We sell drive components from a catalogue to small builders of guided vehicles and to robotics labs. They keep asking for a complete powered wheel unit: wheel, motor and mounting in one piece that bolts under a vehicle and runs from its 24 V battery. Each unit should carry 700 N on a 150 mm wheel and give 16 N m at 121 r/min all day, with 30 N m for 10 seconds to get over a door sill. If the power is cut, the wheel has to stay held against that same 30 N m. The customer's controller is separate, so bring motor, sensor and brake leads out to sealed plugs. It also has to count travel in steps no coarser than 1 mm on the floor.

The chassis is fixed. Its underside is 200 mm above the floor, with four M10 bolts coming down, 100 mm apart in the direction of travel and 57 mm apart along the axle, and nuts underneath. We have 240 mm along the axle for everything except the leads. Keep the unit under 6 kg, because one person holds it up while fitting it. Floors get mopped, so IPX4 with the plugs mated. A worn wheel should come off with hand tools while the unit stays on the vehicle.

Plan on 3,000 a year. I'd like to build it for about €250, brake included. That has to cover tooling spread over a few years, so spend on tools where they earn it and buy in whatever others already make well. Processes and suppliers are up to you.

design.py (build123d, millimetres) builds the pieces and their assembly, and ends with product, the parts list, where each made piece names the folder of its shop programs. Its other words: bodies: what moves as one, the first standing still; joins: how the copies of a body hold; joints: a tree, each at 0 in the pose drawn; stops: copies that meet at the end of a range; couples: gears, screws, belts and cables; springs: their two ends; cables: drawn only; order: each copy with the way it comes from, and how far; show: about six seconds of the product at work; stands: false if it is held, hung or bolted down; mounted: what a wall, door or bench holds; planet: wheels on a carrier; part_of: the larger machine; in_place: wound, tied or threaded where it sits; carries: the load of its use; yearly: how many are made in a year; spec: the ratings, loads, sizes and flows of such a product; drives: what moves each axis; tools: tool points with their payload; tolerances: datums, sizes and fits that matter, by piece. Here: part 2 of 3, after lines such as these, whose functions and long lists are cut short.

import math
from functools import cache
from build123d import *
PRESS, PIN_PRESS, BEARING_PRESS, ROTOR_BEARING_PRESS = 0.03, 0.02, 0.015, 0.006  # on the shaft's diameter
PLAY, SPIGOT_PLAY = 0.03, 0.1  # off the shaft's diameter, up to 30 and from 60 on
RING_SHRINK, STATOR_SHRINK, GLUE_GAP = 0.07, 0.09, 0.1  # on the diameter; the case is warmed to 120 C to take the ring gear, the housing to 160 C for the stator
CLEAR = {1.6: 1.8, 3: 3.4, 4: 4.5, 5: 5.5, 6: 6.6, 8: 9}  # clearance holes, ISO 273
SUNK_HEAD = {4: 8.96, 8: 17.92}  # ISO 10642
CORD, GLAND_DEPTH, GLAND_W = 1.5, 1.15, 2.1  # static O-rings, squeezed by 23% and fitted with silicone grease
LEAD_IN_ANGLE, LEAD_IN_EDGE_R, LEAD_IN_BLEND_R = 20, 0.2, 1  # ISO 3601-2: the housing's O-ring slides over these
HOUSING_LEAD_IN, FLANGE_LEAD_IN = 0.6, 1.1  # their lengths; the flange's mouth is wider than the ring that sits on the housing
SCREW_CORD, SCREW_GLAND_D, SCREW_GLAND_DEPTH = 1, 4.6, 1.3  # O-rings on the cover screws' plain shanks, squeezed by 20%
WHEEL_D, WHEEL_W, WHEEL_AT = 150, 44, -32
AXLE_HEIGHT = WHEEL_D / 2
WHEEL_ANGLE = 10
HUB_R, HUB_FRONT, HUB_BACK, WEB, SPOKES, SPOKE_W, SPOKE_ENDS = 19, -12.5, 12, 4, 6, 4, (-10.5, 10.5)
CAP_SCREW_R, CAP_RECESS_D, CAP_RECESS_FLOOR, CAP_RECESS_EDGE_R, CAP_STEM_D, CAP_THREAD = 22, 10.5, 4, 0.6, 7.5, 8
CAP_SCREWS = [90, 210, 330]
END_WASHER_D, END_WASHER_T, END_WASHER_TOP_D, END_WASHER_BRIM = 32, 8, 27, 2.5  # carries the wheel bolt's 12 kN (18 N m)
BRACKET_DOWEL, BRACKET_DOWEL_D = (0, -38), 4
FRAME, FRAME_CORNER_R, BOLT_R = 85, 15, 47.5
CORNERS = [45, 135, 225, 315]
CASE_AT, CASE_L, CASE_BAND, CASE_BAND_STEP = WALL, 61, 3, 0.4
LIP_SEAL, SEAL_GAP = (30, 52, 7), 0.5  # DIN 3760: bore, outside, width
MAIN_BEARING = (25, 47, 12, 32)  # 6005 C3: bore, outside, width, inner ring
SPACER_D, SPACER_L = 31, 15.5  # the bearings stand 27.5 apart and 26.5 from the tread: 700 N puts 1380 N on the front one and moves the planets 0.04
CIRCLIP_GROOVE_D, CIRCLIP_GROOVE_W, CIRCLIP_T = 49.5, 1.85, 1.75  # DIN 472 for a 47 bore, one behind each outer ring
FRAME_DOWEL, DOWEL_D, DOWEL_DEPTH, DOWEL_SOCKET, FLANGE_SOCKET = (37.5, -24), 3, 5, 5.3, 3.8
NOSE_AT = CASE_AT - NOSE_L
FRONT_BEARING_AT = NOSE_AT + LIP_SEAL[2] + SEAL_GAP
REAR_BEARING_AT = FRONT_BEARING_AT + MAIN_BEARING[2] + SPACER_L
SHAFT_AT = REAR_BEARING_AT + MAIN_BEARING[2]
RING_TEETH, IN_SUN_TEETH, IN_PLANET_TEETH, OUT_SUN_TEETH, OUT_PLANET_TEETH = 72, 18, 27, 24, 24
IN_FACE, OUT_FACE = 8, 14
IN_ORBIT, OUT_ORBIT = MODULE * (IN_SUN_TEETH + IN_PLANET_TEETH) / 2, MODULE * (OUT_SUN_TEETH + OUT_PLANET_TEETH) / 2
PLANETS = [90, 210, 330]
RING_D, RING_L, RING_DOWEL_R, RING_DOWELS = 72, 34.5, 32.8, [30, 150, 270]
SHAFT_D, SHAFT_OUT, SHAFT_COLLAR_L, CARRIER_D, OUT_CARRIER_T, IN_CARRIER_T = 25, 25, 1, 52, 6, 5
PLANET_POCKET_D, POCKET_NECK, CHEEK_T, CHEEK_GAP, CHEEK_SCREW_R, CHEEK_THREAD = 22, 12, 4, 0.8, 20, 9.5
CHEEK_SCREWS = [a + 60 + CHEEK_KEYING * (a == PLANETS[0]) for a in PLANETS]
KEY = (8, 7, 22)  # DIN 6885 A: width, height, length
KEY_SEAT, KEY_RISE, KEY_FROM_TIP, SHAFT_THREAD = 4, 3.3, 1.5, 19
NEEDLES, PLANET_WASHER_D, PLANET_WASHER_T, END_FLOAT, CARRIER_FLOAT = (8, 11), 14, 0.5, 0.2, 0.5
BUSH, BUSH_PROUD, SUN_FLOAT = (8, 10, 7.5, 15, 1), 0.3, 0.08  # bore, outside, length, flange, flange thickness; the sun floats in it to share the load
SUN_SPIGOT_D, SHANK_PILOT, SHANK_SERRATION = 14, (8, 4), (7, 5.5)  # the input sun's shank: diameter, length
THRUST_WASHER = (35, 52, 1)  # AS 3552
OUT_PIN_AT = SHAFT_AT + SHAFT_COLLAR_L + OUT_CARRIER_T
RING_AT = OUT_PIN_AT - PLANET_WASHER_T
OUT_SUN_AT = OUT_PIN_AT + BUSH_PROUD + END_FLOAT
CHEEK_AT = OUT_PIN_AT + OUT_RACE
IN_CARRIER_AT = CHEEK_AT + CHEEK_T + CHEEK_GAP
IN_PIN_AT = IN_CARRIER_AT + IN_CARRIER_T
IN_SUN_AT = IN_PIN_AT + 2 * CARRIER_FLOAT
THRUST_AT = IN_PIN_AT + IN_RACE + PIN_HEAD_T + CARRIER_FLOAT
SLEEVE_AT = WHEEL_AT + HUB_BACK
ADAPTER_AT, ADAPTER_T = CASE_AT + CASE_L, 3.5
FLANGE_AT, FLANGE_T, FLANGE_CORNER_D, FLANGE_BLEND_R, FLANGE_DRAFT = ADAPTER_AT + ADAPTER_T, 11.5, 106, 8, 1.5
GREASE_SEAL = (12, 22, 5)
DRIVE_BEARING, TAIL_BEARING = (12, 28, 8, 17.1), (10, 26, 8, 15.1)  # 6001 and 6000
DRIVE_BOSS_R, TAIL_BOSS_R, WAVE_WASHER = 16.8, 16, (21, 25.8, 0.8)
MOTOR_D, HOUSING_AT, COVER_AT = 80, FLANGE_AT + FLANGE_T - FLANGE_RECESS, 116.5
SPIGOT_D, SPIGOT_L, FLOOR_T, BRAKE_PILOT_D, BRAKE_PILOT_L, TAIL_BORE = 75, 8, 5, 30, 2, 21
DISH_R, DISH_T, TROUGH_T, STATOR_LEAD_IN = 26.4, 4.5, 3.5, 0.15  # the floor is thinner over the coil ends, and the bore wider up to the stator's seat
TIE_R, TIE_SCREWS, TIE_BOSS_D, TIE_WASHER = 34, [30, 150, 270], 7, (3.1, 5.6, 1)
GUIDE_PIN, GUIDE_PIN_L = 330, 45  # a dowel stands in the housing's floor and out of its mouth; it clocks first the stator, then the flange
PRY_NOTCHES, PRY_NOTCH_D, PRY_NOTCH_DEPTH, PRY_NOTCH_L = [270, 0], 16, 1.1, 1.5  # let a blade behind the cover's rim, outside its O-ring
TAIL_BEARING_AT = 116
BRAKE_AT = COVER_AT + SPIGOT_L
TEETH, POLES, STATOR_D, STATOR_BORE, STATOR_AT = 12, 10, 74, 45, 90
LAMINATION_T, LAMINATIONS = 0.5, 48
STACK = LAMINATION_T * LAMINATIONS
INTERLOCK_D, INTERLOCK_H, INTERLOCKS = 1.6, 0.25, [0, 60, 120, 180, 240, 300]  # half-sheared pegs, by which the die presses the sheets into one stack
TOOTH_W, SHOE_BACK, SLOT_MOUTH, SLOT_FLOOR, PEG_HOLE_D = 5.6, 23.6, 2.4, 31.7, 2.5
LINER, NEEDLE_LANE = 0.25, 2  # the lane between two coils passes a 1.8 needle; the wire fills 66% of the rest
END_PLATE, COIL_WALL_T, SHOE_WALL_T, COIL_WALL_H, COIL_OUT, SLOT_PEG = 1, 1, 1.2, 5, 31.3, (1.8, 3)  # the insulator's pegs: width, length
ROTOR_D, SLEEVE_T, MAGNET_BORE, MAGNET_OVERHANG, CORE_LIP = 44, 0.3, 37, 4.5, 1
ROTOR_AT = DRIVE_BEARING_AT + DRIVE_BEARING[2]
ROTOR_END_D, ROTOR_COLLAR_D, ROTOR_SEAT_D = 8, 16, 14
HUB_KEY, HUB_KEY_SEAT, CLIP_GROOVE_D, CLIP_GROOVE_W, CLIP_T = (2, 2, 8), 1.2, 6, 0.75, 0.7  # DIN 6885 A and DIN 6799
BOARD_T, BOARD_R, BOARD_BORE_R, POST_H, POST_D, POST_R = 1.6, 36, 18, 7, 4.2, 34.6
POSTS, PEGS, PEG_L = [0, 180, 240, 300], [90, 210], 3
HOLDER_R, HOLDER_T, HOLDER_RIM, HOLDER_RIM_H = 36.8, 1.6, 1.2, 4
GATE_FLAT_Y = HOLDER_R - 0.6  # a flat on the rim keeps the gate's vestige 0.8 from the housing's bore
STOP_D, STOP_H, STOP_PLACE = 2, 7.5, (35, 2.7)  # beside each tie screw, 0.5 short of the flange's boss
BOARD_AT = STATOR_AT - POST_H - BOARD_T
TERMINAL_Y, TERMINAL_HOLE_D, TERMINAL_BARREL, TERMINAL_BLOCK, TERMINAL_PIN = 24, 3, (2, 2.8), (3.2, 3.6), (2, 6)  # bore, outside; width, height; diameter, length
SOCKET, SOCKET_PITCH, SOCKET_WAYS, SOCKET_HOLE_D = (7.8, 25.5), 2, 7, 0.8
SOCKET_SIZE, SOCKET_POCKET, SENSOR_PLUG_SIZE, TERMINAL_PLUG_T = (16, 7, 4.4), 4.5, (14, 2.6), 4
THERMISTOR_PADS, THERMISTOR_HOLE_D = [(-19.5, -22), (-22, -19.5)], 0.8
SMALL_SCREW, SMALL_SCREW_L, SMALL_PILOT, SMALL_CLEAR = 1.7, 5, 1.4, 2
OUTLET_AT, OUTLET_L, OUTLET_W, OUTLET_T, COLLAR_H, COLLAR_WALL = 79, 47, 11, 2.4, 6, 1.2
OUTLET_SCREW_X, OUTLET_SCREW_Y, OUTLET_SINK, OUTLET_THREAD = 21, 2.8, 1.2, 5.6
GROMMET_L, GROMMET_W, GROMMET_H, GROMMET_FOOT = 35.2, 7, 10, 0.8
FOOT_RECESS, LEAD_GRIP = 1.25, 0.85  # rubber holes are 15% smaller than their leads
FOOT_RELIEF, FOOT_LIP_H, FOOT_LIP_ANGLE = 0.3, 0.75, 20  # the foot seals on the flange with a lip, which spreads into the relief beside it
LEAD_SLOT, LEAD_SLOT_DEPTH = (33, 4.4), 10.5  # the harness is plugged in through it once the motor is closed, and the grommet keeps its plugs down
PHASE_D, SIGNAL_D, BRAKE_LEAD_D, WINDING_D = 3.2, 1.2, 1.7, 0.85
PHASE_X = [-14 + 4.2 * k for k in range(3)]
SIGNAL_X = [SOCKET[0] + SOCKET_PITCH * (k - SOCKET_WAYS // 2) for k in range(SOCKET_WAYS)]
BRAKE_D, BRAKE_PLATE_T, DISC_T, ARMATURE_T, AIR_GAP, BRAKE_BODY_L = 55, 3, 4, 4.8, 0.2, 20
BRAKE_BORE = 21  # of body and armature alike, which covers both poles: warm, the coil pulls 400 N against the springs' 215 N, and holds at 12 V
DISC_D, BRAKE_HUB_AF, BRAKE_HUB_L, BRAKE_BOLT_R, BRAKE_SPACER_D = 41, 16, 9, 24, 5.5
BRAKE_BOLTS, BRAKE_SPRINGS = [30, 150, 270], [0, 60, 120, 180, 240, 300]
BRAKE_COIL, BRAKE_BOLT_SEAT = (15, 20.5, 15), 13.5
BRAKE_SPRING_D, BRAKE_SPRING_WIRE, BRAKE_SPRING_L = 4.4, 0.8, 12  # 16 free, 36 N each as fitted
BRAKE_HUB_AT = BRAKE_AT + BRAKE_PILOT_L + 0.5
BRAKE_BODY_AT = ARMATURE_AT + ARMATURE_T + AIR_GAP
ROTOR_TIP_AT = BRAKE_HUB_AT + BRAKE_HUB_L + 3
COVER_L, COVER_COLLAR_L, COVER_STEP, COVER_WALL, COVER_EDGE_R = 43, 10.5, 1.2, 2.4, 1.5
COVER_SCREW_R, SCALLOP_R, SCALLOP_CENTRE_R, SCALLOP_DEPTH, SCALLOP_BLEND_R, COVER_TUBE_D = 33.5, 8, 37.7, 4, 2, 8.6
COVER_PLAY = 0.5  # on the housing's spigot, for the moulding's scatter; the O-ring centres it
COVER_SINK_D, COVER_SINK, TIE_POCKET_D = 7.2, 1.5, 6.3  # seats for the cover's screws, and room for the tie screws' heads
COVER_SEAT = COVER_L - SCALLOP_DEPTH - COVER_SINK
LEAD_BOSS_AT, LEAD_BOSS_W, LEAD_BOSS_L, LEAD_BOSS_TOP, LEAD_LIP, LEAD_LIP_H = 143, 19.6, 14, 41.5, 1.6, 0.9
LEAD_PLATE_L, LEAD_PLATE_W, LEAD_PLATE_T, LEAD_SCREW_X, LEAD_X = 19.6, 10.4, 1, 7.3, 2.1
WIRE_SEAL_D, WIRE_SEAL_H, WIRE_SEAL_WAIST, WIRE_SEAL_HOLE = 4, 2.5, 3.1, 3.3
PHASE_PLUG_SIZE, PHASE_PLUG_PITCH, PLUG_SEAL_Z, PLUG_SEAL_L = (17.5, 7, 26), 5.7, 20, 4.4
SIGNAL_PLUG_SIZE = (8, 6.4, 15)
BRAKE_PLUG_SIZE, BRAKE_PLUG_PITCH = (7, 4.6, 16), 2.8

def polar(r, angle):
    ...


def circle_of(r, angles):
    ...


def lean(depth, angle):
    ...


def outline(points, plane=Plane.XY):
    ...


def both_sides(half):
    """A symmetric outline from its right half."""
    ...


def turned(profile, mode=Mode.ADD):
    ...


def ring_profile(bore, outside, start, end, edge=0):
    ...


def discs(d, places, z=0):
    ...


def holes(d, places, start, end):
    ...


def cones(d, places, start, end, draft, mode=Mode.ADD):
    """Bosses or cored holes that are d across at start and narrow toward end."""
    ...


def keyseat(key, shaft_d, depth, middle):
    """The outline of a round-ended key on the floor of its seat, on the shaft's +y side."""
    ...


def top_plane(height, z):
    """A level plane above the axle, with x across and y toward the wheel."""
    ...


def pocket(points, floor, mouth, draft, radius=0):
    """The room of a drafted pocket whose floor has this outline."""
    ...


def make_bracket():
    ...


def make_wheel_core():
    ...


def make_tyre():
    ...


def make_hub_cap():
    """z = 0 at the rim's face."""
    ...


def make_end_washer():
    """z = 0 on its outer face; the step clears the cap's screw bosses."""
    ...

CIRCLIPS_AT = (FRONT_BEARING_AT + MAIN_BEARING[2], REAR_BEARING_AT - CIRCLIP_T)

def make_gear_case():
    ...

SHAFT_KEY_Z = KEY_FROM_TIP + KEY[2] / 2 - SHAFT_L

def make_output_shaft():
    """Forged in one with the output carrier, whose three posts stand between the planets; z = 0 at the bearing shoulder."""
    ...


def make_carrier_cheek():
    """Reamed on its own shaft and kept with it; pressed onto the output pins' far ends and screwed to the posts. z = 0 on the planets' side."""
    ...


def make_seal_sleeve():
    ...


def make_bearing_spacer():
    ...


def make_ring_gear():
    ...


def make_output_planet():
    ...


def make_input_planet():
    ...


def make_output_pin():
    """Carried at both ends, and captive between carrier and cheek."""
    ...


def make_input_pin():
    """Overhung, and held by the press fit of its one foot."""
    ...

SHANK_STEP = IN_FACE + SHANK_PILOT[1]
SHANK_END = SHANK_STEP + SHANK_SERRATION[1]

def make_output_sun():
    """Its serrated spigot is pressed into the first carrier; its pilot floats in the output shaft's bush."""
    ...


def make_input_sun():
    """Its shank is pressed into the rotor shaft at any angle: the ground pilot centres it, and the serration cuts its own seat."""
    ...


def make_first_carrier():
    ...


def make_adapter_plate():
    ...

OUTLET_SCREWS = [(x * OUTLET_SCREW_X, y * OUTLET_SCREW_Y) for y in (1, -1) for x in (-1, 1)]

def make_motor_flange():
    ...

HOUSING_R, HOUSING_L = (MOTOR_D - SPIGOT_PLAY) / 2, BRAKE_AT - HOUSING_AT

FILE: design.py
HOUSING_FLOOR, STATOR_SEAT = HOUSING_L - FLOOR_T, STATOR_AT + STACK - HOUSING_AT
TAIL_MOUTH = TAIL_BEARING_AT - HOUSING_AT
TAIL_SEAT = TAIL_MOUTH + TAIL_BEARING[2] + WAVE_WASHER[2]
O_RING_SEAT_R = MOTOR_D / 2 - GLAND_DEPTH
HOUSING_FRONT = [(O_RING_SEAT_R - lean(HOUSING_LEAD_IN, LEAD_IN_ANGLE), 0, -LEAD_IN_EDGE_R), (O_RING_SEAT_R, HOUSING_LEAD_IN, -LEAD_IN_BLEND_R), (O_RING_SEAT_R, GLAND_W), (HOUSING_R, GLAND_W)]
HOUSING_BACK = [((BRAKE_PILOT_D - PLAY) / 2 - 0.4, HOUSING_L + BRAKE_PILOT_L), ((BRAKE_PILOT_D - PLAY) / 2, HOUSING_L + BRAKE_PILOT_L - 0.4), ((BRAKE_PILOT_D - PLAY) / 2, HOUSING_L),
                (SPIGOT_D / 2, HOUSING_L, 0.6), (SPIGOT_D / 2, COVER_AT - HOUSING_AT), (HOUSING_R, COVER_AT - HOUSING_AT)]
STATOR_BORE_PROFILE = [(STATOR_D / 2 + STATOR_LEAD_IN + 0.3, 0), (STATOR_D / 2 + STATOR_LEAD_IN, 1), (STATOR_D / 2 + STATOR_LEAD_IN, STATOR_SEAT - STACK - 1),
                       (STATOR_D / 2, STATOR_SEAT - STACK), (STATOR_D / 2, STATOR_SEAT), (STATOR_D / 2 - 0.9, STATOR_SEAT)]
HOUSING_DISH = [(STATOR_D / 2 - 0.9 - lean(HOUSING_FLOOR - STATOR_SEAT, 2), HOUSING_FLOOR), (COIL_OUT + 0.6, HOUSING_FLOOR), (COIL_OUT, HOUSING_L - TROUGH_T, -1),
                (DISH_R + 1, HOUSING_L - TROUGH_T, -1), (DISH_R, HOUSING_L - DISH_T), (TAIL_BOSS_R + 0.3, HOUSING_L - DISH_T, -1), (TAIL_BOSS_R, TAIL_MOUTH)]
PRY_NOTCH_PLACES = circle_of(MOTOR_D / 2 - PRY_NOTCH_DEPTH + PRY_NOTCH_D / 2, PRY_NOTCHES)
TAIL_BORE_PROFILE = [(TAIL_BEARING[1] / 2 + 0.4, TAIL_MOUTH), (TAIL_BEARING[1] / 2, TAIL_MOUTH + 0.4), (TAIL_BEARING[1] / 2, TAIL_SEAT), (TAIL_BORE / 2, TAIL_SEAT), (TAIL_BORE / 2, HOUSING_L + BRAKE_PILOT_L)]


def make_motor_housing():
    with BuildPart() as housing:
        turned(HOUSING_BACK + HOUSING_FRONT[::-1] + STATOR_BORE_PROFILE + HOUSING_DISH + TAIL_BORE_PROFILE)
        holes(CLEAR[3], circle_of(TIE_R, TIE_SCREWS), HOUSING_FLOOR, HOUSING_L)
        holes(3, circle_of(COVER_SCREW_R, CORNERS) + circle_of(BRAKE_BOLT_R, BRAKE_BOLTS), HOUSING_FLOOR, HOUSING_L)
        holes(DOWEL_D, [polar(TIE_R, GUIDE_PIN)], HOUSING_FLOOR, HOUSING_L)
        holes(PRY_NOTCH_D, PRY_NOTCH_PLACES, HOUSING_L - SPIGOT_L - PRY_NOTCH_L, HOUSING_L - SPIGOT_L)
    return housing.part


# ---- Stator. A tooth lies along u; v runs across it

TOOTH_ANGLE = 360 / TEETH
TOOTH_PLACES = [k * TOOTH_ANGLE for k in range(TEETH)]


def on_tooth(points, angle):
    cos, sin = polar(1, angle)
    return [(u * cos - v * sin, u * sin + v * cos, *rest) for u, v, *rest in points]


def slot_side(u, gap):
    """The point at u that keeps half this gap from the middle of the slot."""
    return u, lean(u, TOOTH_ANGLE / 2) - gap / 2 / math.cos(math.radians(TOOTH_ANGLE / 2))


def round_slot(half):
    """An outline that is symmetric about the slot's middle, from the half next to the tooth on +x."""
    return half + [p for p in on_tooth([(u, -v, *rest) for u, v, *rest in reversed(half)], TOOTH_ANGLE) if math.dist(p[:2], half[-1][:2]) > 1e-6]


SLOT = round_slot([slot_side(STATOR_BORE / 2 - 2, SLOT_MOUTH), slot_side(SHOE_BACK, SLOT_MOUTH), (SHOE_BACK, TOOTH_W / 2), (SLOT_FLOOR, TOOTH_W / 2), slot_side(SLOT_FLOOR, 0)])
YOKE_HOLES = {CLEAR[3]: circle_of(TIE_R, TIE_SCREWS), DOWEL_D + 0.1: [polar(TIE_R, GUIDE_PIN)], PEG_HOLE_D: circle_of(TIE_R, PEGS)}
INTERLOCK_PLACES = circle_of(POST_R, INTERLOCKS)


def make_lamination():
    with BuildPart() as lamination:
        with BuildSketch():
            Circle((STATOR_D + STATOR_SHRINK) / 2)
            Circle(STATOR_BORE / 2, mode=Mode.SUBTRACT)
            add([outline(on_tooth(SLOT, a)) for a in TOOTH_PLACES], mode=Mode.SUBTRACT)
            add([discs(d, places) for d, places in YOKE_HOLES.items()], mode=Mode.SUBTRACT)
        extrude(amount=LAMINATION_T)
        extrude(discs(INTERLOCK_D + PIN_PRESS, INTERLOCK_PLACES, LAMINATION_T), amount=INTERLOCK_H)
        holes(INTERLOCK_D, INTERLOCK_PLACES, 0, INTERLOCK_H)
    return lamination.part


def slot_lining(inset):
    """The slot's outline drawn in by inset, open toward the bore."""
    shoe, floor, side = SHOE_BACK + inset, SLOT_FLOOR - inset, TOOTH_W / 2 + inset
    return round_slot([slot_side(shoe, SLOT_MOUTH), (shoe, side), (floor, side), slot_side(floor, 0)])


def make_slot_liner():
    """Paper, folded to the slot; the insulators keep it in."""
    with BuildPart() as liner:
        extrude(outline(slot_lining(0) + slot_lining(LINER)[::-1]), amount=STACK, dir=(0, 0, 1))
    return liner.part


def twelve_sides(apothem):
    return [polar(apothem / math.cos(math.radians(TOOTH_ANGLE / 2)), a + TOOTH_ANGLE / 2) for a in TOOTH_PLACES]


COIL_IN = SHOE_BACK + LINER
INSULATOR_OUT, INSULATOR_IN = COIL_OUT + COIL_WALL_T, COIL_IN - SHOE_WALL_T


def make_insulator():
    """Covers the teeth's ends and walls in the coils; a peg at the floor of each slot locates it. z = 0 on the stack."""
    side, floor = TOOTH_W / 2 + LINER, SLOT_FLOOR - LINER
    wall = both_sides([(slot_side(INSULATOR_IN, SLOT_MOUTH)[1], u) for u in (INSULATOR_IN, COIL_IN)])
    peg = round_slot([slot_side(floor - 1, SLOT_PEG[0]), slot_side(floor, SLOT_PEG[0]), slot_side(floor, 0)])
    with BuildPart() as insulator:
        extrude(outline(twelve_sides(INSULATOR_OUT)), amount=END_PLATE)
        extrude(outline(twelve_sides(COIL_OUT)), amount=END_PLATE, mode=Mode.SUBTRACT)
        extrude(outline(twelve_sides(INSULATOR_OUT), Plane.XY.offset(END_PLATE)), amount=COIL_WALL_H - END_PLATE, taper=1)
        add(pocket(twelve_sides(COIL_OUT), END_PLATE, COIL_WALL_H, 1), mode=Mode.SUBTRACT)
        for angle in TOOTH_PLACES:
            extrude(outline(on_tooth(both_sides([(side, COIL_IN), (side, SLOT_FLOOR)]), angle - 90)), amount=END_PLATE)
            extrude(outline(on_tooth(wall, angle - 90)), amount=END_PLATE)
            extrude(outline(on_tooth(wall, angle - 90), Plane.XY.offset(END_PLATE)), amount=coil_build(COIL_IN) + 0.7, taper=1)
            extrude(outline(on_tooth(peg, angle)), amount=END_PLATE)
            extrude(outline(on_tooth(peg, angle)), amount=-SLOT_PEG[1], taper=1)
    return insulator.part


def coil_build(u):
    return slot_side(u, NEEDLE_LANE)[1] - TOOTH_W / 2 - LINER


def coil_end(u):
    return STACK / 2 + END_PLATE + coil_build(u)


def make_coil():
    """Wound on the tooth along +x; z = 0 in the middle of the stack."""
    width, length = TOOTH_W + 2 * LINER, STACK + 2 * END_PLATE
    with BuildPart() as coil:
        for u in (COIL_IN, COIL_OUT):
            with BuildSketch(Plane.YZ.offset(u)):
                RectangleRounded(width + 2 * coil_build(u), length + 2 * coil_build(u), coil_build(u))
        loft(ruled=True)
        Box(STATOR_D, width, length, mode=Mode.SUBTRACT)
    return coil.part


def holder_outline(inset, z, way):
    """Round but for the gate's flat; it faces toward way."""
    with BuildSketch(Plane((0, 0, z), x_dir=(way, 0, 0), z_dir=(0, 0, way))) as sketch:
        Circle(HOLDER_R - inset)
        with Locations((0, GATE_FLAT_Y - inset)):
            Rectangle(HOLDER_R, HOLDER_RIM, align=(Align.CENTER, Align.MIN), mode=Mode.SUBTRACT)
    return sketch.sketch


def make_board_holder():
    """Its pegs key it to the stator, and its stops keep them in should they loosen; z = 0 on the stack, its posts toward -z."""
    with BuildPart() as holder:
        extrude(holder_outline(0, 0, -1), amount=HOLDER_RIM_H, taper=1)
        extrude(holder_outline(HOLDER_RIM - lean(HOLDER_RIM_H, 1), -HOLDER_RIM_H, 1), amount=HOLDER_RIM_H - HOLDER_T, taper=1.5, mode=Mode.SUBTRACT)
        extrude(outline(twelve_sides(INSULATOR_OUT + 0.1)), amount=-HOLDER_T, mode=Mode.SUBTRACT)
        cones(POST_D, circle_of(POST_R, POSTS), 0, -POST_H, 1)
        cones(STOP_D, [on_tooth([STOP_PLACE], a)[0] for a in TIE_SCREWS], 0, -STOP_H, 1)
        extrude(discs(PEG_HOLE_D + 0.08, circle_of(TIE_R, PEGS)), amount=PEG_L)
        with BuildSketch():
            with Locations(*[Location(polar(TIE_R - 2, a), a) for a in TIE_SCREWS + [GUIDE_PIN]]):
                SlotCenterToCenter(4, CLEAR[3] - 0.2)
        extrude(amount=-HOLDER_RIM_H, mode=Mode.SUBTRACT)
        cones(SMALL_PILOT, circle_of(POST_R, POSTS), -POST_H, -2.5, 0.6, Mode.SUBTRACT)
    return holder.part


def board_outline():
    with BuildSketch() as sketch:
        Circle(BOARD_R)
        Circle(BOARD_BORE_R, mode=Mode.SUBTRACT)
        add(discs(TIE_BOSS_D + 1.6, circle_of(TIE_R, TIE_SCREWS + [GUIDE_PIN])), mode=Mode.SUBTRACT)
        for angle in POSTS:
            with Locations(polar(POST_R + 2, angle)):
                SlotCenterToCenter(4, SMALL_CLEAR, rotation=angle, mode=Mode.SUBTRACT)
    return sketch.sketch


def make_hall_board():
    """z = 0 on the side of the leads; the Hall switches face the magnet."""
    with BuildPart() as board:
        extrude(board_outline(), amount=BOARD_T)
        holes(TERMINAL_HOLE_D, [(x, TERMINAL_Y) for x in PHASE_X], 0, BOARD_T)
        holes(SOCKET_HOLE_D, [(x, SOCKET[1]) for x in SIGNAL_X], 0, BOARD_T)
        holes(THERMISTOR_HOLE_D, THERMISTOR_PADS, 0, BOARD_T)
    return board.part


# ---- Rotor

def on_rotor(station):
    return station - ROTOR_AT


DRIVE_JOURNAL_R, TAIL_JOURNAL_R = (DRIVE_BEARING[0] + ROTOR_BEARING_PRESS) / 2, (TAIL_BEARING[0] + ROTOR_BEARING_PRESS) / 2
CORE_SEAT_R, HUB_SEAT_R = (ROTOR_SEAT_D + PRESS) / 2, (ROTOR_END_D - PLAY) / 2
ROTOR_NOSE, SOCKET_STEP, SOCKET_FLOOR = (on_rotor(IN_SUN_AT + z) for z in (IN_FACE, SHANK_STEP, SHANK_END + 0.5))
ROTOR_FRONT = [(DRIVE_JOURNAL_R - 0.6, ROTOR_NOSE), (DRIVE_JOURNAL_R, ROTOR_NOSE + 0.6), (DRIVE_JOURNAL_R, 0), (ROTOR_COLLAR_D / 2, 0)]
SUN_SOCKET = [(SHANK_PILOT[0] / 2 + 0.3, ROTOR_NOSE), (SHANK_PILOT[0] / 2, ROTOR_NOSE + 0.3), (SHANK_PILOT[0] / 2, SOCKET_STEP),
              (SHANK_SERRATION[0] / 2, SOCKET_STEP + 0.5), (SHANK_SERRATION[0] / 2, SOCKET_FLOOR)]
SOCKET_DRILL, SOCKET_DRILLED = SHANK_SERRATION[0] - 0.5, SOCKET_FLOOR + 0.5
ROTOR_BACK = [(HUB_SEAT_R - 0.4, on_rotor(ROTOR_TIP_AT)), (HUB_SEAT_R, on_rotor(ROTOR_TIP_AT) - 0.4), (HUB_SEAT_R, on_rotor(BRAKE_HUB_AT)),
              (TAIL_JOURNAL_R, on_rotor(BRAKE_HUB_AT), 0.3), (TAIL_JOURNAL_R, on_rotor(TAIL_BEARING_AT)), (CORE_SEAT_R, on_rotor(TAIL_BEARING_AT), 0.5),
              (CORE_SEAT_R, on_rotor(STATOR_AT)), (ROTOR_COLLAR_D / 2, on_rotor(STATOR_AT))]
CLIP_Z, HUB_KEY_Z = on_rotor(BRAKE_HUB_AT + BRAKE_HUB_L), on_rotor(BRAKE_HUB_AT + BRAKE_HUB_L / 2)


def make_rotor_shaft():
    """z = 0 at the drive bearing's shoulder; the core's seat is knurled."""
    with BuildPart() as shaft:
        turned([(0, ROTOR_FRONT[0][1]), *ROTOR_FRONT, *reversed(ROTOR_BACK), (0, ROTOR_BACK[0][1])])
        turned(ring_profile(CLIP_GROOVE_D, ROTOR_END_D + 1, CLIP_Z, CLIP_Z + CLIP_GROOVE_W), Mode.SUBTRACT)
        extrude(keyseat(HUB_KEY, ROTOR_END_D, HUB_KEY_SEAT, HUB_KEY_Z), amount=HUB_KEY[1], mode=Mode.SUBTRACT)
        turned([(0, ROTOR_NOSE), *SUN_SOCKET, (0, SOCKET_FLOOR)], Mode.SUBTRACT)
        holes(SOCKET_DRILL, [(0, 0)], SOCKET_FLOOR, SOCKET_DRILLED)
    return shaft.part


MAGNET_D, MAGNET_L, CORE_R = ROTOR_D - 2 * SLEEVE_T - GLUE_GAP, STACK + MAGNET_OVERHANG, (MAGNET_BORE - GLUE_GAP) / 2
CORE_OUTSIDE = [(CORE_R - 0.5, 0), (CORE_R, 0.5), (CORE_R, STACK), (MAGNET_BORE / 2 + 2, STACK), (MAGNET_BORE / 2 + 2, STACK + CORE_LIP)]
CORE_BORE = [(ROTOR_SEAT_D / 2 + 0.4, 0), (ROTOR_SEAT_D / 2, 0.4), (ROTOR_SEAT_D / 2, STACK + CORE_LIP)]


def make_rotor_core():
    with BuildPart() as core:
        turned(CORE_OUTSIDE + CORE_BORE[::-1])
    return core.part


def tube(bore, outside, length, edge=0):
    with BuildPart() as part:
        turned(ring_profile(bore, outside, 0, length, edge))
    return part.part


def make_magnet_sleeve():
    return tube(ROTOR_D - 2 * SLEEVE_T, ROTOR_D, MAGNET_L)


# ---- Lead outlet: z = 0 on the flange's top, y toward the wheel

def stadium(length, width, z=0):
    with BuildSketch(Plane.XY.offset(z)) as sketch:
        SlotOverall(length, width)
    return sketch.sketch


def make_lead_outlet():
    with BuildPart() as outlet:
        with BuildSketch():
            RectangleRounded(OUTLET_L, OUTLET_W, 1.2)
            add(discs(2.4, [(side * OUTLET_L / 2, 0) for side in (-1, 1)]), mode=Mode.SUBTRACT)
        extrude(amount=OUTLET_T)
        extrude(stadium(GROMMET_L + 2 * COLLAR_WALL, GROMMET_W + 2 * COLLAR_WALL, OUTLET_T), amount=COLLAR_H - OUTLET_T, taper=1.5)
        extrude(stadium(GROMMET_L, GROMMET_W), amount=COLLAR_H, taper=1, mode=Mode.SUBTRACT)
        extrude(stadium(GROMMET_L + 2 * GROMMET_FOOT + 0.2, GROMMET_W + 2 * GROMMET_FOOT + 0.2), amount=FOOT_RECESS, mode=Mode.SUBTRACT)
        holes(CLEAR[1.6], OUTLET_SCREWS, 0, OUTLET_T)
        holes(3.5, OUTLET_SCREWS[:2], OUTLET_T - OUTLET_SINK, OUTLET_T)
    return outlet.part

def make_lead_grommet():
    foot = stadium(GROMMET_L + 2 * GROMMET_FOOT, GROMMET_W + 2 * GROMMET_FOOT)
    relief, lip = foot - stadium(*LEAD_SLOT), Pos(0, 0, FOOT_RELIEF) * (foot - stadium(GROMMET_L, GROMMET_W))
    with BuildPart() as grommet:
        extrude(foot, amount=FOOT_RECESS)
        extrude(stadium(GROMMET_L, GROMMET_W), amount=COLLAR_H, taper=1)
        extrude(relief, amount=FOOT_RELIEF, mode=Mode.SUBTRACT)
        extrude(lip, amount=-FOOT_LIP_H, taper=FOOT_LIP_ANGLE)
        top = 2 * lean(COLLAR_H, 1)
        extrude(stadium(GROMMET_L - top, GROMMET_W - top, COLLAR_H), amount=GROMMET_H - COLLAR_H, taper=12)
        holes(LEAD_GRIP * PHASE_D, [(x, 0) for x in PHASE_X], 0, GROMMET_H)
        holes(LEAD_GRIP * SIGNAL_D, [(x, 0) for x in SIGNAL_X], 0, GROMMET_H)
    return grommet.part


# ---- Brake cover: z = 0 at its mouth

COVER_R = MOTOR_D / 2
COVER_BODY_R = COVER_R - COVER_STEP - 0.15
COVER_END_R = COVER_BODY_R - lean(COVER_L - COVER_COLLAR_L, 0.8)
COVER_OUTSIDE = [(COVER_R, 0), (COVER_R - 0.15, COVER_COLLAR_L), (COVER_BODY_R, COVER_COLLAR_L + COVER_STEP), (COVER_END_R, COVER_L)]
GLAND_R = SPIGOT_D / 2 + GLAND_DEPTH
COVER_INSIDE = [(GLAND_R + 0.25, 0), (GLAND_R, 0.4), (GLAND_R, GLAND_W), ((SPIGOT_D + COVER_PLAY) / 2 + 0.07, GLAND_W), ((SPIGOT_D + COVER_PLAY) / 2, COVER_COLLAR_L - 1),
                (COVER_BODY_R - COVER_WALL, COVER_COLLAR_L + 1), (COVER_END_R - COVER_WALL, COVER_L - COVER_WALL, -1)]
LEAD_BOSS_Z = LEAD_BOSS_AT - COVER_AT
LEAD_HOLES, LEAD_SCREWS = [(-LEAD_X, 0), (LEAD_X, 0)], [(-LEAD_SCREW_X, 0), (LEAD_SCREW_X, 0)]


def make_brake_cover():
    scallops, screws, seat = circle_of(SCALLOP_CENTRE_R, CORNERS), circle_of(COVER_SCREW_R, CORNERS), COVER_L - SCALLOP_DEPTH
    with BuildPart() as room:
        turned([(0, 0), *COVER_INSIDE, (0, COVER_L - COVER_WALL)])
        cones(TIE_POCKET_D, circle_of(TIE_R, TIE_SCREWS), SPIGOT_L, SPIGOT_L + TIE_WASHER[2] + 3.5, 1)
        cones(2 * SCALLOP_R + 4, scallops, COVER_L, seat - COVER_WALL, 1.5, Mode.SUBTRACT)
        with BuildSketch(Plane.XY.offset(seat)):
            with PolarLocations(COVER_SCREW_R + 3, len(CORNERS), CORNERS[0]):
                SlotCenterToCenter(6, COVER_TUBE_D)
        extrude(amount=SPIGOT_L - seat, taper=0.7, mode=Mode.SUBTRACT)
    with BuildPart() as cover:
        turned([(0, 0), *COVER_OUTSIDE, (0, COVER_L)])
        # Scallops for the screws, blended into the side and the end
        cones(2 * SCALLOP_R, scallops, COVER_L, seat, 2, Mode.SUBTRACT)
        fillet(cover.edges().filter_by(lambda e: seat + 1 < e.center().Z < COVER_L - 1 and math.hypot(e.center().X, e.center().Y) > SCALLOP_CENTRE_R), SCALLOP_BLEND_R)
        fillet(cover.faces().sort_by(Axis.Z)[-1].edges(), COVER_EDGE_R)
        # The strip on top carries the collar's line on to the lead boss
        with BuildPart():
            turned([(0, 0), (COVER_R, 0), (COVER_R - 0.15, COVER_COLLAR_L), (COVER_BODY_R + 0.6, LEAD_BOSS_Z), (0, LEAD_BOSS_Z)])
            with Locations((0, COVER_R, COVER_COLLAR_L)):
                Box(LEAD_BOSS_W + 0.6, 10, COVER_L, align=(Align.CENTER, Align.CENTER, Align.MIN), mode=Mode.INTERSECT)
        top = top_plane(LEAD_BOSS_TOP, LEAD_BOSS_Z)
        with BuildSketch(top.offset(-6)):
            Rectangle(LEAD_BOSS_W + 0.4, LEAD_BOSS_L + 0.4)
        extrude(amount=6 + LEAD_LIP_H, taper=1.5)
        with BuildSketch(top):
            Rectangle(LEAD_BOSS_W + 2, LEAD_BOSS_L - 2 * LEAD_LIP)
            Rectangle(8.5, LEAD_BOSS_L + 2)
        extrude(amount=LEAD_LIP_H, mode=Mode.SUBTRACT)
        add(room.part, mode=Mode.SUBTRACT)
        # Screw seats with their O-ring glands
        holes(COVER_SINK_D, screws, COVER_SEAT, seat)
        cones(4.8, screws, SPIGOT_L, COVER_SEAT - COVER_WALL, 0.6, Mode.SUBTRACT)
        holes(CLEAR[3], screws, COVER_SEAT - COVER_WALL, COVER_SEAT)
        holes(SCREW_GLAND_D, screws, COVER_SEAT - SCREW_GLAND_DEPTH, COVER_SEAT)
        extrude(top * discs(WIRE_SEAL_HOLE, LEAD_HOLES), amount=-6, taper=0.6, mode=Mode.SUBTRACT)
        extrude(top * discs(SMALL_PILOT, LEAD_SCREWS), amount=-4.6, taper=0.6, mode=Mode.SUBTRACT)
    return cover.part


def make_lead_plate():
    with BuildPart() as plate:
        with BuildSketch():
            RectangleRounded(LEAD_PLATE_L, LEAD_PLATE_W, 1.5)
        extrude(amount=LEAD_PLATE_T)
        holes(WIRE_SEAL_WAIST, LEAD_HOLES, 0, LEAD_PLATE_T)
        holes(SMALL_CLEAR, LEAD_SCREWS, 0, LEAD_PLATE_T)
    return plate.part


# ---- Bought: fasteners, with the origin under the head and the shank toward -z

def shank(d, length, point=None):
    point = point or (0.12 * d, 0.12 * d)
    return [(0, -length), (d / 2 - point[0], -length), (d / 2, point[1] - length), (d / 2, 0)]


def cap_screw(d, length, knurls=0):
    """ISO 4762, with so many straight knurls on its head."""
    head, key = {3: (5.5, 2.5), 5: (8.5, 4), 6: (10, 5)}[d]
    with BuildPart() as screw:
        turned(shank(d, length) + [(head / 2, 0), (head / 2, d, 0.1 * d), (0, d)])
        with BuildSketch(Plane.XY.offset(d)):
            RegularPolygon(key / 2, 6, major_radius=False)
        extrude(amount=-0.55 * d, mode=Mode.SUBTRACT)
        if knurls:
            with BuildSketch(Plane.XY.offset(d)):
                with PolarLocations(head / 2, knurls):
                    RegularPolygon(0.2, 4)
            extrude(amount=-0.85 * d, mode=Mode.SUBTRACT)
    return screw.part


def pan_screw(d, length, head, height, point=None):
    """Pan head with a cross recess: ISO 7045, or a tapping screw."""
    with BuildPart() as screw:
        turned(shank(d, length, point) + [(head / 2, 0), (head / 2, 0.45 * height), (0.3 * head, height), (0, height)])
        with BuildSketch(Plane.XY.offset(height)):
            Rectangle(0.5 * head, 0.12 * head)
            Rectangle(0.12 * head, 0.5 * head)
        extrude(amount=-0.55 * height, mode=Mode.SUBTRACT)
    return screw.part


def sunk_screw(d, length):
    """ISO 10642; z = 0 on top of its countersunk head."""
    key, socket = {4: (2.5, 1.8), 8: (5, 3.8)}[d]
    with BuildPart() as screw:
        turned(shank(d, length)[:-1] + [(d / 2, (d - SUNK_HEAD[d]) / 2), (SUNK_HEAD[d] / 2, 0), (0, 0)])
        with BuildSketch():
            RegularPolygon(key / 2, 6, major_radius=False)
        extrude(amount=-socket, mode=Mode.SUBTRACT)
    return screw.part


def rod(d, length, edge=0.3):
    with BuildPart() as pin:
        turned([(0, 0), (d / 2, 0, edge), (d / 2, length, edge), (0, length)])
    return pin.part


def parallel_key(key, shaft_d, depth):
    with BuildPart() as part:
        extrude(keyseat(key, shaft_d, depth, 0), amount=key[1])
    return part.part


def make_circlip():
    """DIN 472, 47 x 1.75, as it sits in its groove."""
    with BuildPart() as clip:
        with BuildSketch():
            Circle(CIRCLIP_GROOVE_D / 2)
            with Locations((0, 0.6)):
                Circle(CIRCLIP_GROOVE_D / 2 - 3.8, mode=Mode.SUBTRACT)
            lugs = circle_of(20.8, (75, 105))
            add(discs(5, lugs))
            add(discs(2.5, lugs), mode=Mode.SUBTRACT)
            Rectangle(6, CIRCLIP_GROOVE_D, align=(Align.CENTER, Align.MIN), mode=Mode.SUBTRACT)
        extrude(amount=CIRCLIP_T)
    return clip.part


def make_hub_clip():
    """DIN 6799 for a 6 groove."""
    with BuildPart() as clip:
        with BuildSketch():
            Circle(6)
            Circle(CLIP_GROOVE_D / 2, mode=Mode.SUBTRACT)
            Rectangle(7, 5.2, align=(Align.MIN, Align.CENTER), mode=Mode.SUBTRACT)
        extrude(amount=CLIP_T)
    return clip.part


# ---- Bought: bearings and seals

def inner_ring(bearing):
    return tube(bearing[0], bearing[3], bearing[2])


def outer_ring(bearing):
    """With its balls and seals."""
    bore, outside, width = bearing[3] + 0.2, bearing[1], bearing[2]
    with BuildPart() as ring:
        turned([(bore / 2, 0), (outside / 2, 0, 0.3), (outside / 2, width, 0.3), (bore / 2, width)])
    return ring.part


def shaft_seal(bore, outside, width):
    """DIN 3760 A: its back is on z = 0, its lip points to +z."""
    r, big = bore / 2, outside / 2
    with BuildPart() as seal:
        turned([(r + 1, 0), (big, 0, 0.3), (big, width, 0.4), (big - 1.4, width), (big - 1.4, 1.4), (r + 2.2, 1.4), (r + 2.2, width - 0.8), (r + 0.6, width - 0.8), (r, width - 1.5), (r, width - 2.3)])
    return seal.part


def o_ring(bore, cord=CORD):
    with BuildPart() as ring:
        Torus((bore + cord) / 2, cord / 2)
    return ring.part


def make_sun_bush():
    bore, outside, length, flange, thick = BUSH
    with BuildPart() as bush:
        turned([(bore / 2, 0), (flange / 2, 0), (flange / 2, -thick), ((outside + PRESS) / 2, -thick), ((outside + PRESS) / 2, -length, 0.3), (bore / 2, -length)])
    return bush.part


# ---- Bought: the brake's parts

def make_brake_plate():
    with BuildPart() as plate:
        turned(ring_profile(BRAKE_PILOT_D, BRAKE_D, 0, BRAKE_PLATE_T, 0.4))
        holes(CLEAR[3], circle_of(BRAKE_BOLT_R, BRAKE_BOLTS), 0, BRAKE_PLATE_T)
    return plate.part


def make_brake_hub():
    with BuildPart() as hub:
        with BuildSketch():
            RectangleRounded(BRAKE_HUB_AF, BRAKE_HUB_AF, 3)
            Circle(ROTOR_END_D / 2, mode=Mode.SUBTRACT)
            Rectangle(HUB_KEY[0], ROTOR_END_D / 2 + 1, align=(Align.CENTER, Align.MIN), mode=Mode.SUBTRACT)
        extrude(amount=BRAKE_HUB_L)
    return hub.part


def make_friction_disc():
    with BuildPart() as disc:
        with BuildSketch():
            Circle(DISC_D / 2)
            RectangleRounded(BRAKE_HUB_AF + 0.08, BRAKE_HUB_AF + 0.08, 3, mode=Mode.SUBTRACT)
        extrude(amount=DISC_T)
    return disc.part


def bolt_notches(width, start, end):
    with BuildSketch(Plane.XY.offset(start)) as sketch:
        with PolarLocations(BRAKE_BOLT_R + 3, len(BRAKE_BOLTS), BRAKE_BOLTS[0]):
            SlotCenterToCenter(6, width)
    extrude(sketch.sketch, amount=end - start, mode=Mode.SUBTRACT)


def make_armature():
    with BuildPart() as armature:
        turned(ring_profile(BRAKE_BORE, BRAKE_D, 0, ARMATURE_T))
        bolt_notches(BRAKE_SPACER_D + 0.1, 0, ARMATURE_T)
    return armature.part


def make_brake_body():
    with BuildPart() as body:
        turned(ring_profile(BRAKE_BORE, BRAKE_D, 0, BRAKE_BODY_L, 0.4))
        turned(ring_profile(2 * BRAKE_COIL[0], 2 * BRAKE_COIL[1], 0, BRAKE_COIL[2]), Mode.SUBTRACT)
        holes(BRAKE_SPRING_D + 0.2, circle_of(BRAKE_BOLT_R, BRAKE_SPRINGS), 0, BRAKE_SPRING_L - AIR_GAP)
        holes(CLEAR[3], circle_of(BRAKE_BOLT_R, BRAKE_BOLTS), 0, BRAKE_BODY_L)
        bolt_notches(6, BRAKE_BOLT_SEAT, BRAKE_BODY_L)
        extrude(top_plane(BRAKE_D / 2, LEAD_BOSS_AT - BRAKE_BODY_AT) * discs(BRAKE_LEAD_D + 0.3, LEAD_HOLES), amount=-8, mode=Mode.SUBTRACT)
    return body.part


# ---- Bought: electrical parts

# On the board: z = 0 on its face, y outward. Pins and plugs lie in the middle of the lead slot, and the plugs reach up to the grommet
CONTACT_Z, PLUG_TOP = OUTLET_AT - BOARD_AT, FRAME / 2 - 0.2


def contact_plane(y):
    """Square to the plugs' way in; its z points outward."""
    return top_plane(y, CONTACT_Z)


def make_phase_terminal():
    """The two ends of a phase come up through its barrel and are soldered in it on the board's open side."""
    width, height = TERMINAL_BLOCK
    with BuildPart() as terminal:
        Box(width, width, height, align=(Align.CENTER, Align.CENTER, Align.MAX))
        extrude(discs(TERMINAL_BARREL[1], [(0, 0)]), amount=BOARD_T + 0.3)
        extrude(contact_plane(width / 2) * discs(TERMINAL_PIN[0], [(0, 0)]), amount=TERMINAL_PIN[1] - 0.6)
        extrude(contact_plane(width / 2 + TERMINAL_PIN[1] - 0.6) * discs(TERMINAL_PIN[0], [(0, 0)]), amount=0.6, taper=30)
        holes(TERMINAL_BARREL[0], [(0, 0)], -height, BOARD_T + 0.3)
    return terminal.part


def make_terminal_plug():
    """Keyed by its one round end, which alone fits the end of the lead slot."""
    foot, half = TERMINAL_Y + TERMINAL_BLOCK[0] / 2, TERMINAL_PLUG_T / 2
    with BuildPart() as plug:
        with BuildSketch(contact_plane(foot)):
            with Locations((PHASE_X[0], 0)):
                Circle(half)
                Rectangle(PHASE_X[-1] - PHASE_X[0] + half, 2 * half, align=(Align.MIN, Align.CENTER))
        extrude(amount=PLUG_TOP - foot)
        extrude(contact_plane(foot) * discs(TERMINAL_PIN[0], [(x, 0) for x in PHASE_X]), amount=TERMINAL_PIN[1] + 0.5, mode=Mode.SUBTRACT)
        extrude(contact_plane(PLUG_TOP) * discs(PHASE_D + 0.1, [(x, 0) for x in PHASE_X]), amount=-3, mode=Mode.SUBTRACT)
    return plug.part


SOCKET_MOUTH = SOCKET[1] - 1 + SOCKET_SIZE[1]


def sensor_plug_outline(play=0):
    """With its key rib, on the floor of the socket's pocket."""
    width, thick = SENSOR_PLUG_SIZE
    with BuildSketch(contact_plane(SOCKET_MOUTH - SOCKET_POCKET)) as sketch:
        with Locations((SOCKET[0], 0)):
            Rectangle(width + play, thick + play)
            with Locations((-width / 4, -thick / 2)):
                Rectangle(1.2 + play, 1 + play)
    return sketch.sketch


def make_sensor_socket():
    with BuildPart() as socket:
        with Locations((SOCKET[0], SOCKET_MOUTH, 0)):
            Box(*SOCKET_SIZE, align=(Align.CENTER, Align.MAX, Align.MAX))
        extrude(sensor_plug_outline(0.1), amount=SOCKET_POCKET, mode=Mode.SUBTRACT)
        extrude(discs(SOCKET_HOLE_D - 0.25, [(x, SOCKET[1]) for x in SIGNAL_X]), amount=BOARD_T + 0.7)
    return socket.part


def make_sensor_plug():
    with BuildPart() as plug:
        extrude(sensor_plug_outline(), amount=PLUG_TOP - SOCKET_MOUTH + SOCKET_POCKET)
        extrude(contact_plane(PLUG_TOP) * discs(SIGNAL_D + 0.1, [(x, 0) for x in SIGNAL_X]), amount=-3, mode=Mode.SUBTRACT)
    return plug.part


def make_thermistor():
    with BuildPart() as bead:
        with BuildSketch():
            RectangleRounded(3, 2.4, 0.8)
        extrude(amount=-1.2)
    return bead.part


def make_wire_seal():
    """z = 0 under the lead plate, which holds it by its waist."""
    bore, foot = LEAD_GRIP * BRAKE_LEAD_D / 2, WIRE_SEAL_HOLE / 2 + 0.2
    with BuildPart() as seal:
        turned([(bore, -4), (foot, -4, 0.3), (foot, 0), (WIRE_SEAL_WAIST / 2, 0), (WIRE_SEAL_WAIST / 2, LEAD_PLATE_T), (WIRE_SEAL_D / 2, LEAD_PLATE_T),
                (WIRE_SEAL_D / 2, LEAD_PLATE_T + WIRE_SEAL_H, -0.4), (bore, LEAD_PLATE_T + WIRE_SEAL_H)])
    return seal.part


# Plugs: z = 0 where the leads enter, the mouth toward +z
PHASE_WAYS = [(k * PHASE_PLUG_PITCH, 0) for k in (1, 0, -1)]
SIGNAL_WAYS = [(0.85 * (3 - k), 0.8 if k % 2 else -0.8) for k in range(len(SIGNAL_X))]
BRAKE_WAYS = [(side * BRAKE_PLUG_PITCH / 2, 0) for side in (1, -1)]
SIGNAL_SEAL_L = 3


def rounded_block(width, depth, radius, start, end, mode=Mode.ADD):
    with BuildSketch(Plane.XY.offset(start)) as sketch:
        RectangleRounded(width, depth, radius)
    extrude(sketch.sketch, amount=end - start, mode=mode)


def make_phase_plug():
    width, depth, length = PHASE_PLUG_SIZE
    with BuildPart() as plug:
        extrude(discs(PHASE_PLUG_PITCH + 0.8, PHASE_WAYS), amount=11)
        rounded_block(width - 1, depth - 2, 2, 0, 11)
        rounded_block(width, depth - 0.6, 2.2, 11, length)
        with Locations(*[(x, 0, 15) for x, _ in PHASE_WAYS]):
            Box(3, depth, 10)
        with Locations((0, depth / 2 + 0.4, 12)):  # its latch
            Box(5, 1.6, 12)
        holes(PHASE_D + 0.1, PHASE_WAYS, 0, 1)
        with Locations(*[(x, 0, length) for x, _ in PHASE_WAYS]):
            Box(4, 1.2, 12, mode=Mode.SUBTRACT)
    return plug.part


def make_phase_plug_seal():
    width, depth, _ = PHASE_PLUG_SIZE
    with BuildPart() as seal:
        rounded_block(width + 1.2, depth + 0.6, 2.8, 0, PLUG_SEAL_L)
        for z in (0.3, 1.75, 3.2):
            rounded_block(width + 2.2, depth + 1.6, 3.3, z, z + 0.9)
        rounded_block(width, depth - 0.6, 2.2, 0, PLUG_SEAL_L, Mode.SUBTRACT)
    return seal.part


def make_signal_plug():
    width, depth, length = SIGNAL_PLUG_SIZE
    with BuildPart() as plug:
        rounded_block(width, depth, 1, 0, length)
        rounded_block(width + 1.6, depth + 1.6, 2.6, 0, 4)
        with Locations((0, -depth / 2, 5.5)):  # latch arm and its catch
            Box(3.6, 2.4, 11)
        with Locations((0, -depth / 2 - 1.2, 9)):
            Box(3.6, 1.2, 1.6)
        with Locations((0, 0, 8.5)):  # key ribs
            Box(width + 1.4, 1, 10)
            with Locations((-3.2, -depth / 2, 1), (3.2, -depth / 2, 1)):
                Box(0.8, 1.4, 8)
        rounded_block(width - 0.4, depth - 0.4, 2, 0, SIGNAL_SEAL_L, Mode.SUBTRACT)
        with Locations((0, 0, 1.6)):  # windows onto the rear seal
            Box(width + 2, 3, 1.3, mode=Mode.SUBTRACT)
            with Locations((-2.8, -depth / 2, 0), (2.8, -depth / 2, 0)):
                Box(1.4, 3, 1.3, mode=Mode.SUBTRACT)
        with Locations(*[(1.8 * x, 1.6 * y, length) for x, y in SIGNAL_WAYS if abs(x) < 2]):
            Box(0.9, 0.9, 8, mode=Mode.SUBTRACT)
    return plug.part


def make_signal_plug_seal():
    width, depth, _ = SIGNAL_PLUG_SIZE
    with BuildPart() as seal:
        rounded_block(width - 0.4, depth - 0.4, 2, 0, SIGNAL_SEAL_L)
        with Locations((0, 0, 1.6)):
            Box(width + 1.2, 3, 1.3)
    return seal.part


def make_brake_plug():
    width, depth, length = BRAKE_PLUG_SIZE
    with BuildPart() as plug:
        rounded_block(width + 2.6, depth + 1.8, 2.8, 0, 5)
        rounded_block(width + 0.6, depth, 1.2, 5, length - 3)
        rounded_block(width - 0.8, depth - 0.8, 0.6, length - 3, length)
        with Locations((0, -depth / 2, 9)):  # latch
            Box(4, 1.4, 8)
            with Locations((0, -0.9, -0.5)):
                Box(1.8, 0.8, 2)
        with Locations(*[(x, 0, length) for x, _ in BRAKE_WAYS]):
            Box(2, 2.4, 8, mode=Mode.SUBTRACT)
    return plug.part


# ---- Places

def on_axle(station, angle=0, r=0, spin=0):
    """A place on the axle, turned by angle, or r away from it in that direction."""
    return Plane.YZ.location * Pos(0, AXLE_HEIGHT, station) * Rot(0, 0, angle) * Pos(r, 0, 0) * Rot(0, 0, spin)


def on_top(height, station):
    return on_axle(0) * top_plane(height, station).location


def axle_point(station, angle=0, r=0):
    y, z = polar(r, angle)
    return [station, y, AXLE_HEIGHT + z]


FLIP = Rot(180, 0, 0)
OUT_PLANETS, PLANET_RISE = [a + WHEEL_ANGLE for a in PLANETS], PLANET_WASHER_T + END_FLOAT / 2
OUTLET, LEAD_BOSS = on_top(FRAME / 2, OUTLET_AT), on_top(LEAD_BOSS_TOP, LEAD_BOSS_AT)
HUB_FACE_AT, CAP_AT = WHEEL_AT + HUB_FRONT, WHEEL_AT - WHEEL_W / 2
CAP_SCREW_PLACES = [on_axle(CAP_AT + CAP_RECESS_FLOOR, a + WHEEL_ANGLE, CAP_SCREW_R) * FLIP for a in CAP_SCREWS]
BRACKET_BOLT_PLACES = [on_axle(0, a, BOLT_R) * FLIP for a in CORNERS]
CORNER_BOLT_PLACES = [on_axle(FLANGE_AT + FLANGE_T, a, BOLT_R) for a in CORNERS]
COVER_SCREW_PLACES = [on_axle(COVER_AT + COVER_SEAT, a, COVER_SCREW_R) for a in CORNERS]
PLANET_WASHER_PLACES = [on_axle(at + z, a, r) for at, face, r, angles in ((OUT_PIN_AT, OUT_FACE, OUT_ORBIT, OUT_PLANETS), (IN_PIN_AT, IN_FACE, IN_ORBIT, PLANETS))
                        for z in (0, face + PLANET_WASHER_T + END_FLOAT) for a in angles]
STACK_MIDDLE = STATOR_AT + STACK / 2
THERMISTOR_ANGLE, THERMISTOR_R = 210, 27
THERMISTOR_PLACE = on_axle(STACK_MIDDLE - coil_end(THERMISTOR_R), THERMISTOR_ANGLE, THERMISTOR_R) * Rot(0, TOOTH_ANGLE / 2, 0)

if __name__ == "__main__":
    output_planet, input_planet, output_pin, input_pin = make_output_planet(), make_input_planet(), make_output_pin(), make_input_pin()
    lamination, insulator, coil, terminal, wire_seal = make_lamination(), make_insulator(), make_coil(), make_phase_terminal(), make_wire_seal()
    main_inner, main_outer, frame_o_ring, screw_o_ring, dowel = inner_ring(MAIN_BEARING), outer_ring(MAIN_BEARING), o_ring(75), o_ring(3, SCREW_CORD), rod(DOWEL_D, 10)
    planet_washer = tube(NEEDLES[0], PLANET_WASHER_D, PLANET_WASHER_T)
    output_needles, input_needles = tube(*NEEDLES, OUT_FACE - 1), tube(*NEEDLES, IN_FACE - 0.2)
    small_washer, bracket_washer, corner_washer, lock_washer = tube(3.2, 7, 0.5), tube(6.4, 14, 1.5), tube(5.3, 10, 1), tube(5.1, 9.2, 1.2)
    hub_cap_screw, bracket_bolt, corner_bolt, tie_screw, brake_screw = cap_screw(3, 12), cap_screw(6, 25), cap_screw(5, 25, 48), cap_screw(3, 50), cap_screw(3, 30)
    cover_screw, outlet_screw, small_screw = cap_screw(3, 35), pan_screw(1.6, 6, 3.2, 1.3), pan_screw(SMALL_SCREW, SMALL_SCREW_L, 3.2, 1.4, (0.7, 1.4))
    plate_screw = pan_screw(SMALL_SCREW, SMALL_SCREW_L, 3, 0.6)
    brake_spacer, brake_spring = tube(CLEAR[3], BRAKE_SPACER_D, DISC_T + ARMATURE_T + AIR_GAP), tube(BRAKE_SPRING_D - 2 * BRAKE_SPRING_WIRE, BRAKE_SPRING_D, BRAKE_SPRING_L)
    circlip, cheek_screw, tie_washer, slot_liner = make_circlip(), sunk_screw(4, 12), tube(*TIE_WASHER), make_slot_liner()
    assembly = Compound(children=[
        on_axle(0) * make_bracket(),  # Bracket-1
        *[place * bracket_washer for place in BRACKET_BOLT_PLACES],  # Bracket washer
        *[place * Pos(0, 0, 1.5) * bracket_bolt for place in BRACKET_BOLT_PLACES],  # Bracket bolt
        on_axle(CASE_AT + DOWEL_DEPTH - 10) * Pos(*BRACKET_DOWEL) * rod(BRACKET_DOWEL_D, 10, 0.4),  # Bracket dowel-1

        on_axle(WHEEL_AT, WHEEL_ANGLE) * make_wheel_core(),  # Wheel core-1
        on_axle(WHEEL_AT, WHEEL_ANGLE) * make_tyre(),  # Tyre-1
        on_axle(SHAFT_AT + SHAFT_KEY_Z, WHEEL_ANGLE) * parallel_key(KEY, SHAFT_D, KEY_SEAT),  # Wheel key-1
        on_axle(HUB_FACE_AT - END_WASHER_T) * make_end_washer(),  # End washer-1
        on_axle(HUB_FACE_AT - END_WASHER_T) * FLIP * sunk_screw(8, 20),  # Wheel bolt-1
        on_axle(CAP_AT, WHEEL_ANGLE) * make_hub_cap(),  # Hub cap-1
        *[place * small_washer for place in CAP_SCREW_PLACES],  # Cap washer
        *[place * Pos(0, 0, 0.5) * hub_cap_screw for place in CAP_SCREW_PLACES],  # Cap screw

        on_axle(CASE_AT) * make_gear_case(),  # Gear case-1
        on_axle(NOSE_AT) * shaft_seal(*LIP_SEAL),  # Lip seal-1
        on_axle(SLEEVE_AT) * make_seal_sleeve(),  # Seal sleeve-1
        *[on_axle(at) * main_inner for at in (FRONT_BEARING_AT, REAR_BEARING_AT)],  # Output bearing inner
        *[on_axle(at) * main_outer for at in (FRONT_BEARING_AT, REAR_BEARING_AT)],  # Output bearing outer
        on_axle(REAR_BEARING_AT - SPACER_L) * make_bearing_spacer(),  # Bearing spacer-1
        *[on_axle(at) * circlip for at in CIRCLIPS_AT],  # Circlip
        on_axle(SHAFT_AT, WHEEL_ANGLE) * make_output_shaft(),  # Output shaft-1
        on_axle(OUT_PIN_AT + BUSH_PROUD) * make_sun_bush(),  # Sun bush-1
        on_axle(RING_AT) * make_ring_gear(),  # Ring gear-1
        *[on_axle(RING_AT - DOWEL_DEPTH, a, RING_DOWEL_R) * dowel for a in RING_DOWELS],  # Ring dowel
        *[on_axle(OUT_PIN_AT, a, OUT_ORBIT) * output_pin for a in OUT_PLANETS],  # Output pin
        *[on_axle(OUT_PIN_AT + PLANET_RISE + 0.5, a, OUT_ORBIT) * output_needles for a in OUT_PLANETS],  # Output needle cage
        *[on_axle(OUT_PIN_AT + PLANET_RISE, a, OUT_ORBIT) * output_planet for a in OUT_PLANETS],  # Output planet
        on_axle(CHEEK_AT, WHEEL_ANGLE) * make_carrier_cheek(),  # Carrier cheek-1
        *[on_axle(CHEEK_AT + CHEEK_T, a + WHEEL_ANGLE, CHEEK_SCREW_R) * cheek_screw for a in CHEEK_SCREWS],  # Cheek screw
        on_axle(OUT_SUN_AT, OUT_PLANETS[0] + 180 / OUT_SUN_TEETH) * make_output_sun(),  # Output sun-1
        on_axle(IN_CARRIER_AT) * make_first_carrier(),  # First carrier-1
        *[on_axle(IN_PIN_AT, a, IN_ORBIT) * input_pin for a in PLANETS],  # Input pin
        *[on_axle(IN_PIN_AT + PLANET_RISE + 0.1, a, IN_ORBIT) * input_needles for a in PLANETS],  # Input needle cage
        *[on_axle(IN_PIN_AT + PLANET_RISE, a, IN_ORBIT) * input_planet for a in PLANETS],  # Input planet
        *[place * planet_washer for place in PLANET_WASHER_PLACES],  # Planet washer
        on_axle(IN_SUN_AT, PLANETS[0]) * make_input_sun(),  # Input sun-1
        on_axle(THRUST_AT) * tube(*THRUST_WASHER),  # Thrust washer-1
        on_axle(ADAPTER_AT) * make_adapter_plate(),  # Adapter plate-1
        on_axle(ADAPTER_AT - DOWEL_DEPTH) * Pos(*FRAME_DOWEL) * rod(DOWEL_D, 12),  # Frame dowel-1
        on_axle(ADAPTER_AT - GLAND_DEPTH / 2) * frame_o_ring,  # O-ring-1
        on_axle(FLANGE_AT + GLAND_DEPTH / 2) * frame_o_ring,  # O-ring-2
        *[place * corner_washer for place in CORNER_BOLT_PLACES],  # Corner washer
        *[place * Pos(0, 0, 1) * lock_washer for place in CORNER_BOLT_PLACES],  # Lock washer
        *[place * Pos(0, 0, 2.2) * corner_bolt for place in CORNER_BOLT_PLACES],  # Corner bolt

        on_axle(FLANGE_AT) * make_motor_flange(),  # Motor flange-1
        on_axle(FLANGE_AT + GREASE_SEAL[2]) * FLIP * shaft_seal(*GREASE_SEAL),  # Grease seal-1
        on_axle(HOUSING_AT) * make_motor_housing(),  # Motor housing-1
        on_axle(HOUSING_AT + GLAND_W / 2) * o_ring(77.5),  # Housing O-ring-1
        on_axle(BRAKE_AT - GUIDE_PIN_L, GUIDE_PIN, TIE_R) * rod(DOWEL_D, GUIDE_PIN_L),  # Guide pin-1
        *[on_axle(BRAKE_AT, a, TIE_R) * tie_washer for a in TIE_SCREWS],  # Tie washer
        *[on_axle(BRAKE_AT + TIE_WASHER[2], a, TIE_R) * tie_screw for a in TIE_SCREWS],  # Tie screw
        *[on_axle(STATOR_AT + k * LAMINATION_T) * lamination for k in range(LAMINATIONS)],  # Lamination
        *[on_axle(STATOR_AT, a) * slot_liner for a in TOOTH_PLACES],  # Slot liner
        on_axle(STATOR_AT) * FLIP * insulator,  # Insulator-1
